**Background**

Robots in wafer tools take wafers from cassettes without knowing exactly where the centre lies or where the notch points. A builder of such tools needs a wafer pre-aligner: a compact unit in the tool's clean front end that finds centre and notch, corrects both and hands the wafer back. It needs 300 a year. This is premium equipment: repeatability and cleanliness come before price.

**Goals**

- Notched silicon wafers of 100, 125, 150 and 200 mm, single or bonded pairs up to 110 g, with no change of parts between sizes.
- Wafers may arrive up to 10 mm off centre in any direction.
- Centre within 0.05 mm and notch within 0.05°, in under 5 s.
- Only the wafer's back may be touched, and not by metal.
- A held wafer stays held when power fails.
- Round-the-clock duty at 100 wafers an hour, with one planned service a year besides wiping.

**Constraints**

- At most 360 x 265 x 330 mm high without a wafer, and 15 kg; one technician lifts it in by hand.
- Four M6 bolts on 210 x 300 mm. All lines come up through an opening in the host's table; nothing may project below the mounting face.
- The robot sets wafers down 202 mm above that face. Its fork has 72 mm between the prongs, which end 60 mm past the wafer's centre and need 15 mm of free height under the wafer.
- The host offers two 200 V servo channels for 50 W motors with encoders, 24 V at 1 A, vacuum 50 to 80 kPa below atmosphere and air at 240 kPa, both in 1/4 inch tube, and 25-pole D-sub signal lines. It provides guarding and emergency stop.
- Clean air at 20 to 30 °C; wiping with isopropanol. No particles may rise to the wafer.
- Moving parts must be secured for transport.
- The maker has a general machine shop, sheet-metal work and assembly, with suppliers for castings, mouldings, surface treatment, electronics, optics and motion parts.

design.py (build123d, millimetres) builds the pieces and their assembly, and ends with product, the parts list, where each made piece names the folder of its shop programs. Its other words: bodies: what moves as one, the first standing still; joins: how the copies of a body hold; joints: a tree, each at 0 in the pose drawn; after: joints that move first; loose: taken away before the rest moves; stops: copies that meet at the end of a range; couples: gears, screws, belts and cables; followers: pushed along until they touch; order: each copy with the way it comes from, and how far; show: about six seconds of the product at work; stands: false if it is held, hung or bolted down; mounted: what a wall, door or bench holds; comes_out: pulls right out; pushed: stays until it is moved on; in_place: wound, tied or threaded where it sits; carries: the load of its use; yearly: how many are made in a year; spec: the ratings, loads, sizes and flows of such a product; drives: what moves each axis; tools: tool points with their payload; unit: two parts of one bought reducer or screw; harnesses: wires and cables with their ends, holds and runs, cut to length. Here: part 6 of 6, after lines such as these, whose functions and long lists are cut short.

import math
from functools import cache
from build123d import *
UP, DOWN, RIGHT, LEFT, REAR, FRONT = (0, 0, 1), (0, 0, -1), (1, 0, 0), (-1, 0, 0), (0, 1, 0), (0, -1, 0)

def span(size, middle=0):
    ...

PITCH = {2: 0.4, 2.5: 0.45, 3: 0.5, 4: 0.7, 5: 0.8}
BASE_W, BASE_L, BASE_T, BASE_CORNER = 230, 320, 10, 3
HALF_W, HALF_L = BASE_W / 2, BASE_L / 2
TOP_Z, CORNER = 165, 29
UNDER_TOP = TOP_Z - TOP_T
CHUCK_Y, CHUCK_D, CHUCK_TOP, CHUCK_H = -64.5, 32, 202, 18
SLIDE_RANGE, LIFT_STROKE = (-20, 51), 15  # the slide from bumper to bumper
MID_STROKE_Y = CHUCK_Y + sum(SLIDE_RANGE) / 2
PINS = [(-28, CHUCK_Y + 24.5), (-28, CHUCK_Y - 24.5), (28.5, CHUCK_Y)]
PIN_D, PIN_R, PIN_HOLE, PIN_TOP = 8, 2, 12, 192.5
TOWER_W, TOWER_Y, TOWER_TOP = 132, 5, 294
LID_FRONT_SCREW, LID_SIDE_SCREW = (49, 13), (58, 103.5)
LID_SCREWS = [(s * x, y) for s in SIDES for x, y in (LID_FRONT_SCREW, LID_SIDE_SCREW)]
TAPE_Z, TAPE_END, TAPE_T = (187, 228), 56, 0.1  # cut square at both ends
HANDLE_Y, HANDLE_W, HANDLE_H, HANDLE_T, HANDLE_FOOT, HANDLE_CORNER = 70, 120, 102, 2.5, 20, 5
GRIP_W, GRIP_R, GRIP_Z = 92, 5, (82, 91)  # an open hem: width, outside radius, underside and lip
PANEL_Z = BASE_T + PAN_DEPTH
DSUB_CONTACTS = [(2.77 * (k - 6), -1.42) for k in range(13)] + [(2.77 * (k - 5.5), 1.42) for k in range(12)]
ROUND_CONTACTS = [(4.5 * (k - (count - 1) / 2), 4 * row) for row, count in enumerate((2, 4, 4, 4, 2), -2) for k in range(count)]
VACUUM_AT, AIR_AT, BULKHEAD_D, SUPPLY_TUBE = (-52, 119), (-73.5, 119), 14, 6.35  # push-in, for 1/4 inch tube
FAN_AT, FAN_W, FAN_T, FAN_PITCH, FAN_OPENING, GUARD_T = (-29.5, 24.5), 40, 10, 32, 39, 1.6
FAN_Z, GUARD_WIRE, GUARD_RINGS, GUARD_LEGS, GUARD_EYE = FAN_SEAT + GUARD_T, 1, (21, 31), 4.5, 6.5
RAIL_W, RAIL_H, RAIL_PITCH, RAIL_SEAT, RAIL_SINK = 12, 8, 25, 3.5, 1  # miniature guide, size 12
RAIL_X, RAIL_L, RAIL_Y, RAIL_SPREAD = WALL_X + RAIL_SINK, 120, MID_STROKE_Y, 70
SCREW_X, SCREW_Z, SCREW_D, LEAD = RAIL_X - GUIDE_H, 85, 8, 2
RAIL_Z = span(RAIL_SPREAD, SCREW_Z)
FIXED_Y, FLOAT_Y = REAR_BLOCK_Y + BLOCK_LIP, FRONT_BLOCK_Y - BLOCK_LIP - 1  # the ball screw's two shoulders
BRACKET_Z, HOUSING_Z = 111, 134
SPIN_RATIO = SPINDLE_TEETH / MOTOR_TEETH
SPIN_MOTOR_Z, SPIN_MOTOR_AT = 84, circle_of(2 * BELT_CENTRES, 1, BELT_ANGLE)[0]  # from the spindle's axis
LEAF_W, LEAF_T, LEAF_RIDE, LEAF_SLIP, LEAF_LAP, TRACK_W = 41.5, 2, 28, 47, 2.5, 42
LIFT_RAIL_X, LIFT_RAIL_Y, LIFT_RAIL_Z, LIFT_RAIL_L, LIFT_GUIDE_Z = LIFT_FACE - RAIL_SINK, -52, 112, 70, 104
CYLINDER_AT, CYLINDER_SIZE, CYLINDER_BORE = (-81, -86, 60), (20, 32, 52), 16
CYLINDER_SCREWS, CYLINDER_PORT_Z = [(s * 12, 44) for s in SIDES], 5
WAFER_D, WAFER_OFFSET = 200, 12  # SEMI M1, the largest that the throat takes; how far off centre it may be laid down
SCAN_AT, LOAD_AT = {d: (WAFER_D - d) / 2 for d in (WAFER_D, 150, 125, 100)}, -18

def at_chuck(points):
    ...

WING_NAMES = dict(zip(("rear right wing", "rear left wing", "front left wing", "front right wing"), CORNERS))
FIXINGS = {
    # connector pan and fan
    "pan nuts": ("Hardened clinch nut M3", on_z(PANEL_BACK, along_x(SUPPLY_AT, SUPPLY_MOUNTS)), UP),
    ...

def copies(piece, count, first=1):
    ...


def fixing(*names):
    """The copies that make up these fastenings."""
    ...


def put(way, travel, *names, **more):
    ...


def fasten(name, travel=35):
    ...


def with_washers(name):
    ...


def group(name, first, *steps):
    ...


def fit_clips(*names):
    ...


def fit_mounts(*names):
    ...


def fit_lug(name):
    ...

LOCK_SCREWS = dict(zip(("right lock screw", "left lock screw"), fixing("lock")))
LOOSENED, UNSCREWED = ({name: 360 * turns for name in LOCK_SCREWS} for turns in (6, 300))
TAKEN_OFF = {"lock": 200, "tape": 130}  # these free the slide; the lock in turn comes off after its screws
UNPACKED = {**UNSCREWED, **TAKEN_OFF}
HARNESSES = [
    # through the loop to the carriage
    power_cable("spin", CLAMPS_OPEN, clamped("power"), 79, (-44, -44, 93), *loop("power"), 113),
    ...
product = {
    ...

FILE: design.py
    "bodies": {
        "frame": ["Base plate-1"],
        "carriage": ["Carriage-1", *copies("Slide block", 2), "Ball nut-1", "Home flag-1", "Spindle bracket-1", "Spindle housing-1", "Motor case-1",
                     *copies("Spindle bearing outer", 2), "Wave spring-1", "Rotary union body-1", "Motor shelf-1", "Spin belt-1", "Earth lug-4", "Cable arm-1", *copies("Cable clamp", 2, 3), "Slot shutter-1",
                     *fixing("ball nut", "flag washers", "flag", "carriage", "carriage dowels", "spindle bracket", "housing", "shutter posts", "shutter", "arm nuts", "cable arm", "moving clamp",
                             "motor shelf nuts", "spin motor", "shelf earth washer", "shelf earth stud", "motor shelf washers", "motor shelf")],
        "spindle": ["Spindle-1", "Chuck-1", "O-ring-1", "Spindle sleeve-1", "Spindle locknut-1", "Spindle pulley-1", "Rotary union stem-1", *copies("Spindle bearing inner", 2),
                    *fixing("chuck", "spindle pulley", "spindle locknut")],
        "spin rotor": ["Motor shaft-1", "Motor pulley-1", *fixing("motor pulley")],
        "shutter leaf": ["Shutter leaf-1"],
        "ball screw": ["Ball screw-1", "Screw locknut-1", "Slide coupling-1", "Motor shaft-2", *copies("Fixed bearing inner", 2), "Screw bearing inner-1", "Circlip-1",
                       *fixing("slide coupling", "screw locknut")],
        "pins": ["Lift slider-1", "Lift block-1", "Pin yoke-1", *copies("Lift pin", 3), *copies("Pin tip", 3), "Cylinder rod-1", *copies("Rod nut", 2), *fixing("slider", "yoke dowels", "yoke")],
        "fan rotor": ["Fan rotor-1"],
        "lock": ["Lock bracket-1", "Lock keeper-1", *copies("Lock link", 2), *fixing(*with_washers("link"))],
        **{name: [screw, *washers] for (name, screw), *washers in zip(LOCK_SCREWS.items(), fixing("lock washers"), fixing("lock spring washers"))},
        "tape": ["Tape-1"],
    },
    "joins": [
        # clinched, not a plain press fit: the sheet flows into the shank's groove
        *[[nut, sheet, "press"] for name, sheet in (
            ("pan nuts", "Connector pan-1"), ("deck front nuts", "Deck front wall-1"), ("deck rear nuts", "Deck rear wall-1"),
            ("left rail nut", "Left cover rail-1"), ("right rail nut", "Right cover rail-1"), ("arm nuts", "Cable arm-1"),
            ("shelf nuts", "Valve bracket-1"), ("bracket nut", "Valve bracket-1"), ("motor shelf nuts", "Motor shelf-1"),
            ("lid nuts", "Tower lid-1"), ("right lug nuts", "Tower back-1"), ("left lug nuts", "Tower back-1"), ("standoffs", "Board carrier-1")) for nut in fixing(name)],
        *[[nut, "Tower side-1" if at == LID_SIDE_SCREW else "Tower shell-1", "press"] for nut, at in zip(fixing("shell nuts"), LID_SCREWS)],
        ["Tower side-1", "Tower shell-1", "weld"],  # TIG butt seam, before plating
        *[[tip, pin, "press"] for tip, pin in zip(copies("Pin tip", 3), copies("Lift pin", 3))],
        # a transition fit: m6 pins tapped into H7 holes with retaining compound
        *[[dowel, holder, "press"] for name, holder in (
            ("wall dowels", "Stage base-1"), ("carriage dowels", "Carriage-1"), ("column dowels", "Sensor bridge-1"), ("frame dowels", "Sensor column-1"),
            ("yoke dowels", "Lift slider-1")) for dowel in fixing(name)],
        *[[bush, "Stage wall-1", "snap"] for bush in copies("Cable bush", 2)],
        ["Terminal cover-1", "Earth terminal-1", "snap"],
        ["Window-1", "Throat liner-1", "glue"],  # an unbroken bead round the slit seals the CCD from dust and isopropanol
        ["LED-1", "LED board-1", "solder"],
        ["CCD-1", "CCD board-1", "solder"],
    ],
    "joints": [
        # With a wafer the host limits the slide to SCAN_AT for its size. The home flag shades its sensor from the front bumper to LIMIT_AT, so for a 200 wafer
        # that sensor is the limit switch. With any size the controller drops READY, which stops the slide, when the rim is 12.5 behind the sensor's middle.
        # Either leaves 7.5 or more to the liner's back; from full speed the slide stops in 2.6, with 20 ms for the host to answer.
        {"name": "slide", "type": "slide", "on": "frame", "moves": "carriage", "at": [RAIL_X - RAIL_H, CHUCK_Y, RAIL_Z[0]], "axis": REAR, "range": SLIDE_RANGE, "after": TAKEN_OFF},
        {"name": "spin", "type": "hinge", "on": "carriage", "moves": "spindle", "at": [0, CHUCK_Y, HOUSING_Z], "axis": UP},
        {"name": "spin motor", "type": "hinge", "on": "carriage", "moves": "spin rotor", "at": [*at_chuck([SPIN_MOTOR_AT])[0], SPIN_MOTOR_Z], "axis": UP},
        # the leaf is captive between the roof of its track and the shutter, whose screw heads take it along
        {"name": "shutter leaf", "type": "slide", "on": "frame", "moves": "shutter leaf", "at": [0, MID_STROKE_Y, UNDER_TOP], "axis": REAR, "range": span(LEAF_RIDE)},
        {"name": "ball screw", "type": "hinge", "on": "frame", "moves": "ball screw", "at": [SCREW_X, FIXED_Y, SCREW_Z], "axis": REAR},
        {"name": "lift", "type": "slide", "on": "frame", "moves": "pins", "at": [LIFT_RAIL_X + RAIL_H, LIFT_RAIL_Y, LIFT_GUIDE_Z], "axis": UP, "range": [0, LIFT_STROKE]},
        {"name": "fan", "type": "hinge", "on": "frame", "moves": "fan rotor", "at": [*FAN_AT, FAN_Z + FAN_T / 2], "axis": UP},
        *[{"name": name, "type": "screw", "on": "frame", "moves": name, "at": at, "axis": UP, "pitch": PITCH[4], "range": [0, UNSCREWED[name]], "comes_out": True}
          for name, at in zip(LOCK_SCREWS, FIXINGS["lock"][1])],
        {"name": "lock", "type": "slide", "on": "frame", "moves": "lock", "at": [0, CHUCK_Y, TOP_Z], "axis": UP, "range": [0, UNPACKED["lock"]], "loose": True, "after": UNSCREWED},
        {"name": "tape", "type": "slide", "on": "frame", "moves": "tape", "at": [0, TOWER_Y, TAPE_Z[0]], "axis": [0, -0.45, 1], "range": [0, UNPACKED["tape"]], "loose": True},
    ],
    "stops": [
        {"joint": "slide", "at": SLIDE_RANGE[0], "between": ["Carriage-1", fixing("front bumpers")[0]]},
        {"joint": "slide", "at": SLIDE_RANGE[1], "between": ["Carriage-1", fixing("rear bumpers")[0]]},
        *[{"joint": "shutter leaf", "at": end, "between": ["Shutter leaf-1", "Top plate-1"]} for end in span(LEAF_RIDE)],
        {"joint": "lift", "at": 0, "between": ["Cylinder rod-1", "Cylinder body-1"]},
        {"joint": "lift", "at": LIFT_STROKE, "between": ["Cylinder rod-1", "Cylinder body-1"]},
    ],
    # it is the screw that drives the slide, and the motor that drives the spindle
    "couples": [
        {"follows": "ball screw", "drive": "slide", "ratio": -360 / LEAD, "between": ["Ball screw-1", "Ball nut-1"], "unit": True},
        # a whole ratio: both pulleys' run-out repeats with each turn of the chuck, and is calibrated out with the reference wafer
        {"follows": "spin motor", "drive": "spin", "ratio": SPIN_RATIO, "between": ["Motor pulley-1", "Spindle pulley-1"], "belt": "Spin belt-1"},
    ],
    "followers": [{"joint": "shutter leaf", "between": ["Shutter leaf-1", *fixing("shutter")], "pushed": True}],
    "drives": [
        # 0.159 N m through the belt at 95 %. The ramps are limited to 0.046 N m at the chuck, under half its grip at 41 kPa:
        # 10,000 deg/s2 with a 200 wafer, 4,000 with the rated load
        {"joint": "spin", "by": ["Motor case-1", "Motor shaft-1"], "rated": 0.6, "peak": 1.8, "speed": 1000, "brake": False},
        # 0.159 N m on a lead of 2 at 90 %, 3000 rpm; the chuck can pinch at the slot's ends, so the host has to guard it and limit the thrust
        {"joint": "slide", "by": ["Motor case-2", "Motor shaft-2"], "rated": 445, "peak": 1340, "speed": 100, "brake": False},
        # 240 kPa on a bore of 16, less the return spring's 10 N
        {"joint": "lift", "by": ["Cylinder body-1", "Cylinder rod-1"], "rated": 38, "peak": 38, "speed": 60, "brake": False},
        {"joint": "fan", "by": ["Fan frame-1", "Fan rotor-1"], "rated": 0.001, "peak": 0.002, "speed": 36000, "brake": False},
    ],
    # a 200 silicon wafer weighs 53 g; the payload is a bonded pair and a fifth more
    "tools": [{"on": "Chuck-1", "at": [0, CHUCK_Y, CHUCK_TOP], "payload_kg": 0.13}, {"on": "Pin tip-3", "at": [*PINS[2], PIN_TOP], "payload_kg": 0.13}],
    "carries": [{"on": copies("Handle", 2), "newtons": 260, "way": UP}],  # carried by both handles, at twice its weight
    "stands": False,
    "mounted": ["Base plate-1"],
    "harnesses": HARNESSES,
    "order": [
        {"put": ["Base plate-1"]},
        group("connector pan", "Connector pan-1", fasten("pan nuts"),
              put(UP, 30, "Signal connector-1", "Signal insert-1", *copies("Signal contact", len(DSUB_CONTACTS))),
              put(UP, 30, "Encoder connector-1", "Encoder insert-1"), fasten("jack posts"),
              put(UP, 30, "Motor connector-1", *copies("Motor contact", len(ROUND_CONTACTS))), fasten("receptacle"),
              put(UP, 30, "Bulkhead union-1", "Release button-1"), put(UP, 30, "Bulkhead union-2", "Release button-2"), put(DOWN, 30, *copies("Bulkhead nut", 2)),
              put(DOWN, 30, "Supply terminal-1"), fasten("supply terminal"), fasten("terminal post"), fasten("supply poles"),
              put(DOWN, 30, "Earth terminal-1"), fasten("earth terminal"), fasten("earth poles"), put(DOWN, 20, "Terminal cover-1")),
        put(UP, 40, "@connector pan"), fasten("pan"), *fit_lug("base"), put(UP, 50, "Tie bracket-1"), fasten("tie bracket"), *fit_mounts("trunk"),
        put(UP, 30, "Fan guard-1"), put(UP, 30, "Fan frame-1", "Fan rotor-1"), put(UP, 30, "Fan guard-2"), fasten("fan"),

        group("slide", "Stage base-1", put(UP, 30, "Home sensor-1"), fasten("home sensor"), fasten("wall dowels"), put(UP, 30, "Stage wall-1"), fasten("wall"),
              put(RIGHT, 40, *copies("Wall rib", 2)), fasten("ribs"), fasten("rib feet"), put(LEFT, 20, *copies("Cable bush", 2)),
              *fit_mounts("home", "fan", "supply", "signals", "wall"), *fit_clips("home"),
              put(LEFT, 130, *copies("Slide rail", 2)), fasten("rails"), put(FRONT, 100, *copies("Slide block", 2)),
              group("carriage", "Carriage-1", fasten("carriage dowels"), put(REAR, 130, "Ball screw-1", "Ball nut-1"),
                    put(DOWN, 20, "Home flag-1"), fasten("flag washers"), fasten("flag")),
              put(FRONT, 200, "@carriage"), fasten("carriage"),
              put(REAR, 60, "Screw block-1"), put(FRONT, 30, "Screw block-2"), fasten("screw blocks"), fasten("front bumpers", 12), fasten("rear bumpers", 12),
              put(REAR, 60, "Fixed bearing inner-1", "Fixed bearing outer-1"), put(REAR, 60, "Fixed bearing inner-2", "Fixed bearing outer-2"),
              put(FRONT, 30, "Screw bearing inner-1", "Screw bearing outer-1"), put(FRONT, 30, "Circlip-1"),
              put(REAR, 60, "Bearing retainer-1"), fasten("retainer"), put(REAR, 60, "Screw locknut-1"), fasten("screw locknut"), put(REAR, 60, "Slide coupling-1"),
              fasten("ball nut", 20),  # tightened with the screw in its bearings and the carriage run 30 toward the fixed pair
              put(REAR, 60, "Motor plate-1"), fasten("motor plate"), put(REAR, 70, "Motor case-2", "Motor shaft-2"), fasten("slide motor"), fasten("slide coupling"),
              put(LEFT, 40, "Coupling hood-1"), fasten("hood")),
        put(UP, 60, "@slide"), fasten("stage"), *fit_lug("wall"), *fit_clips("fan", "left trunk", "middle trunk", "right trunk"),

        # In service the union is unscrewed and the pulley loosened from the front; the cartridge then leaves upward through the slots of top plate and deck.
        group("spindle unit", "Spindle bracket-1", fasten("shutter posts"), put(UP, 20, "Slot shutter-1"), fasten("shutter"),
              group("cartridge", "Spindle housing-1",
                    group("spindle", "Spindle-1", put(DOWN, 100, "Spindle bearing inner-2", "Spindle bearing outer-2"), put(DOWN, 100, "Spindle sleeve-1")), put(UP, 100, "@spindle"),
                    put(DOWN, 60, "Wave spring-1"), put(DOWN, 60, "Spindle bearing inner-1", "Spindle bearing outer-1"), put(DOWN, 50, "Spindle locknut-1"), fasten("spindle locknut")),
              put(UP, 80, "@cartridge"), fasten("housing", 70), put(DOWN, 30, "Spindle pulley-1"), fasten("spindle pulley"),
              group("cable arm", "Cable arm-1", fasten("arm nuts")), put(LEFT, 20, "@cable arm"), fasten("cable arm", 55)),
        put(LEFT, 140, "@spindle unit"), fasten("spindle bracket"),
        group("spin drive", "Motor shelf-1", fasten("motor shelf nuts"), *fit_lug("shelf"),
              put(DOWN, 70, "Motor case-1", "Motor shaft-1"), fasten("spin motor", 70), put(UP, 30, "Motor pulley-1"), fasten("motor pulley")),
        put(LEFT, 140, "@spin drive"), fasten("motor shelf washers"), fasten("motor shelf"),
        # With the shelf forward in its slots, the belt is laid round the motor's pulley, led under the spindle's tail into the carriage's groove,
        # and pushed up on to the large pulley, which has no flange.
        {"put": ["Spin belt-1"], "in_place": "threaded"},  # the shelf is then drawn back with 30 N, 16 N a span, and its screws are tightened
        put(DOWN, 30, "Rotary union stem-1", "Rotary union body-1"), put(UP, 40, "Shutter leaf-1"),

        group("valve bracket", "Valve bracket-1", fasten("shelf nuts"), fasten("bracket nut")), put(UP, 40, "@valve bracket"), fasten("valve bracket"),
        group("manifold", "Manifold-1", put(UP, 10, *copies("Port O-ring", 6)), put(LEFT, 20, "Vent filter-1"), put(RIGHT, 20, "Vent filter-2"),
              put(UP, 20, "Vacuum valve-1", "Air valve-1"), fasten("valves", 45), put(DOWN, 20, *copies("Inlet fitting", 2)),
              put(FRONT, 20, "Vacuum filter-1", "Outlet fitting-1"), put(RIGHT, 20, "Vacuum switch-1")),
        put(UP, 60, "@manifold"), fasten("manifold", 70),
        # the four lines to the carriage are laid into the clamps' lower halves, marks on their jackets at the clamps' faces
        *fit_lug("stage"), put(UP, 30, "Cable clamp-1", "Cable clamp-3"), put(UP, 30, "Cable clamp-2", "Cable clamp-4"), fasten("fixed clamp"), fasten("moving clamp"),
        group("left rail", "Left cover rail-1", fasten("left rail nut")), put(UP, 40, "@left rail"),
        group("right rail", "Right cover rail-1", fasten("right rail nut")), put(UP, 40, "@right rail"), fasten("cover rails"),
        put(UP, 40, "Cover block-5"), *map(fasten, with_washers("base block")),
        put(UP, 40, *copies("Board post", 2)), fasten("board posts"),
        group("bridge", "Sensor bridge-1", *fit_mounts("valves", "manifold", "earth", "link")), put(UP, 40, "@bridge"), fasten("bridge"), fasten("column dowels"),
        put(RIGHT, 30, "Interface board-1"), fasten("interface"),  # its headers face the wall, so all ten leads are plugged while it is held off its posts
        put(UP, 40, *copies("Corner post", 4)), fasten("posts"),

        group("top with lift", "Lift bracket-1", put(RIGHT, 40, "Lift rail-1"), fasten("lift rail"), put(DOWN, 80, "Lift block-1"),
              group("lift drive", "Lift slider-1", fasten("yoke dowels"),
                    {"group": "cylinder", "steps": [{"put": ["Cylinder body-1", "Cylinder rod-1"]}, put(UP, 20, "Rod nut-1"), put(REAR, 20, "Throttle-1"),
                                                    put(FRONT, 20, *copies("Reed switch", 2)), fasten("reed switches")]},
                    put(DOWN, 60, "@cylinder"), put(UP, 20, "Rod nut-2")),
              put(RIGHT, 50, "@lift drive"), fasten("slider"), fasten("cylinder", 50), *fit_mounts("reeds"), put(UP, 40, "Pin yoke-1"), fasten("yoke"),
              group("top plate", "Top plate-1", put(DOWN, 30, *copies("Cover block", 4)), *map(fasten, with_washers("top blocks"))),
              put(UP, 40, "@top plate"), fasten("lift")),
        {"put": ["@top with lift"], "path": [[0, 0, 13], [0, 10, 0], [0, 0, 140]]}, fasten("top plate"),  # the yoke goes down behind the leaf, and then under it
        *fit_lug("top"),
        *[step for k in (1, 2, 3) for step in (group(f"pin {k}", f"Lift pin-{k}", put(UP, 15, f"Pin tip-{k}")), put(UP, 60, f"@pin {k}"))],

        group("edge sensor", "Sensor frame-1", put(UP, 20, "Lens holder-1"), put(UP, 20, "Lens-1"), put(UP, 20, "Lens O-ring-1"),
              put(UP, 20, "Light tube-1"), fasten("light tube", 60), put(UP, 20, "Pinhole stop-1"),
              group("lamp", "LED board-1", put(DOWN, 15, "LED-1")), put(UP, 20, "@lamp"), fasten("LED board"),
              fasten("CCD spacers"), group("receiver", "CCD board-1", put(UP, 15, "CCD-1")), put(DOWN, 50, "@receiver"), fasten("CCD board"),
              put(FRONT, 60, "Throat liner-1"), fasten("liner", 60), put(FRONT, 60, "Window-1"),
              group("column", "Sensor column-1", fasten("frame dowels"), *fit_mounts("CCD")), put(DOWN, 30, "@column"), fasten("sensor frame", 60)),
        put(UP, 60, "@edge sensor"), fasten("sensor column"),
        group("carrier", "Board carrier-1", put(FRONT, 20, *fixing("standoffs"))), put(REAR, 40, "@carrier"), fasten("carrier"),
        put(REAR, 40, "Controller board-1"), fasten("controller"),

        group("deck front", "Deck front wall-1", fasten("deck front nuts")), put(UP, 40, "@deck front"),
        group("deck rear", "Deck rear wall-1", fasten("deck rear nuts")), put(UP, 40, "@deck rear"), fasten("deck walls"),
        put(UP, 120, "Deck lid-1"), fasten("deck lid"), put(UP, 20, "O-ring-1"), put(UP, 30, "Chuck-1"), fasten("chuck"),
        group("tower shell", "Tower shell-1", put(RIGHT, 40, "Tower side-1"), fasten("shell nuts")),
        put(UP, 140, "@tower shell"), *map(fasten, with_washers("tower")),
        group("tower lid", "Tower lid-1", fasten("lid nuts")), put(UP, 30, "@tower lid"), fasten("tower lid"),
        group("tower back", "Tower back-1", fasten("right lug nuts"), fasten("left lug nuts")), put(REAR, 50, "@tower back"),
        fasten("tower back"), fasten("right lug"), fasten("left lug"),
        put(LEFT, 30, "Left cover-1"), fasten("left cover"), put(RIGHT, 30, "Right cover-1"), fasten("right cover"),
        put(FRONT, 50, "Front cover-1"), put(REAR, 50, "Rear cover-1"), fasten("rear cover"), *[fasten(name) for name in WING_NAMES],
        put(UP, 40, *copies("Handle", 2)), fasten("handles"),
        group("lock", "Lock bracket-1", put(UP, 20, *copies("Lock link", 2)), put(DOWN, 30, "Lock keeper-1"), *map(fasten, with_washers("link"))),
        put(UP, 50, "@lock"), *map(fasten, with_washers("lock")),
        {"put": ["Tape-1"], "path": [[0, -20, 0], [0, 0, 120]]},
    ],
    "show": [
        {"move": LOOSENED, "seconds": 0.3},
        {"move": UNSCREWED, "seconds": 0.3},
        {"move": UNPACKED, "seconds": 0.5},
        {"move": {"slide": LOAD_AT}, "seconds": 3},  # the chuck comes forward to take a 200 wafer
        {"move": {"slide": SCAN_AT[WAFER_D]}, "seconds": 0.4},  # the rim goes to the sensor
        {"move": {"spin": 360, "fan": 3600}, "light": True, "seconds": 1.2},  # one turn finds centre and notch
        {"move": {"slide": -WAFER_OFFSET, "spin": 420}, "seconds": 0.8},  # the offset points to the tower, and the wafer's centre lies over the pins
        {"move": {"lift": LIFT_STROKE}, "seconds": 0.5},
        {"move": {"slide": 0}, "seconds": 0.5},  # the chuck goes under the wafer's centre
        {"move": {"lift": 0}, "seconds": 0.5},
        {"move": {"spin": 540}, "seconds": 0.8},  # the notch turns to its angle
    ],
    "spec": {
        "grams": 13000,
        # volts: the control supply, while the motors get 200 from the host; watts: an estimate of the heat inside
        "wafer": WAFER_D, "rpm": 167, "volts": 24, "watts": 20, "bar": 2.4, "range_c": [20, 30],
        "vacuum": ["Chuck-1", "Spindle-1", "Rotary union stem-1", "Rotary union body-1", "Manifold-1"], "mbar": 210,  # only their suction passages; the machine stands in air
        "wetted": ["Chuck-1", *copies("Pin tip", 3)], "meets": ["cleanroom air", "isopropanol"],  # all that touches the wafer, and what it is wiped with
        # turned on its side between two hands, to get at the connectors: half its weight on a grip, and half as much again
        "loads": [{"on": "Handle-1", "newtons": 100, "way": RIGHT, "at": [HALF_W - GRIP_R, HANDLE_Y, TOP_Z + GRIP_Z[0]]}],
        "size": [BASE_L + 5, BASE_W + 7, TOWER_TOP + 2],  # over the screw heads
        "mates": [
            # a centre chuck of 32, not one that backs the whole wafer: the rim stays free for the sensor, the back for the pins and the robot's blade
            ["Chuck-1", "wafer chuck 200", [0, CHUCK_Y, CHUCK_TOP], UP],
            ["Base plate-1", "holes 210"],  # 210 by 300
            *[[union, "push-in 1/4 inch"] for union in copies("Bulkhead union", 2)],
            ["Signal connector-1", "D-sub 25"],
            ["Encoder connector-1", "D-sub 25"],
        ],
        "flows": [
            {"of": "vacuum", "bar": 0.8, "in": [0, CHUCK_Y, CHUCK_TOP - 2], "out": [*VACUUM_AT, PANEL_Z], "bore": 2},
            {"of": "air", "bar": 2.4, "in": [*AIR_AT, PANEL_Z], "out": [*CYLINDER_AT[:2], CYLINDER_AT[2] + CYLINDER_PORT_Z + 2], "bore": 2},
        ],
    },
}
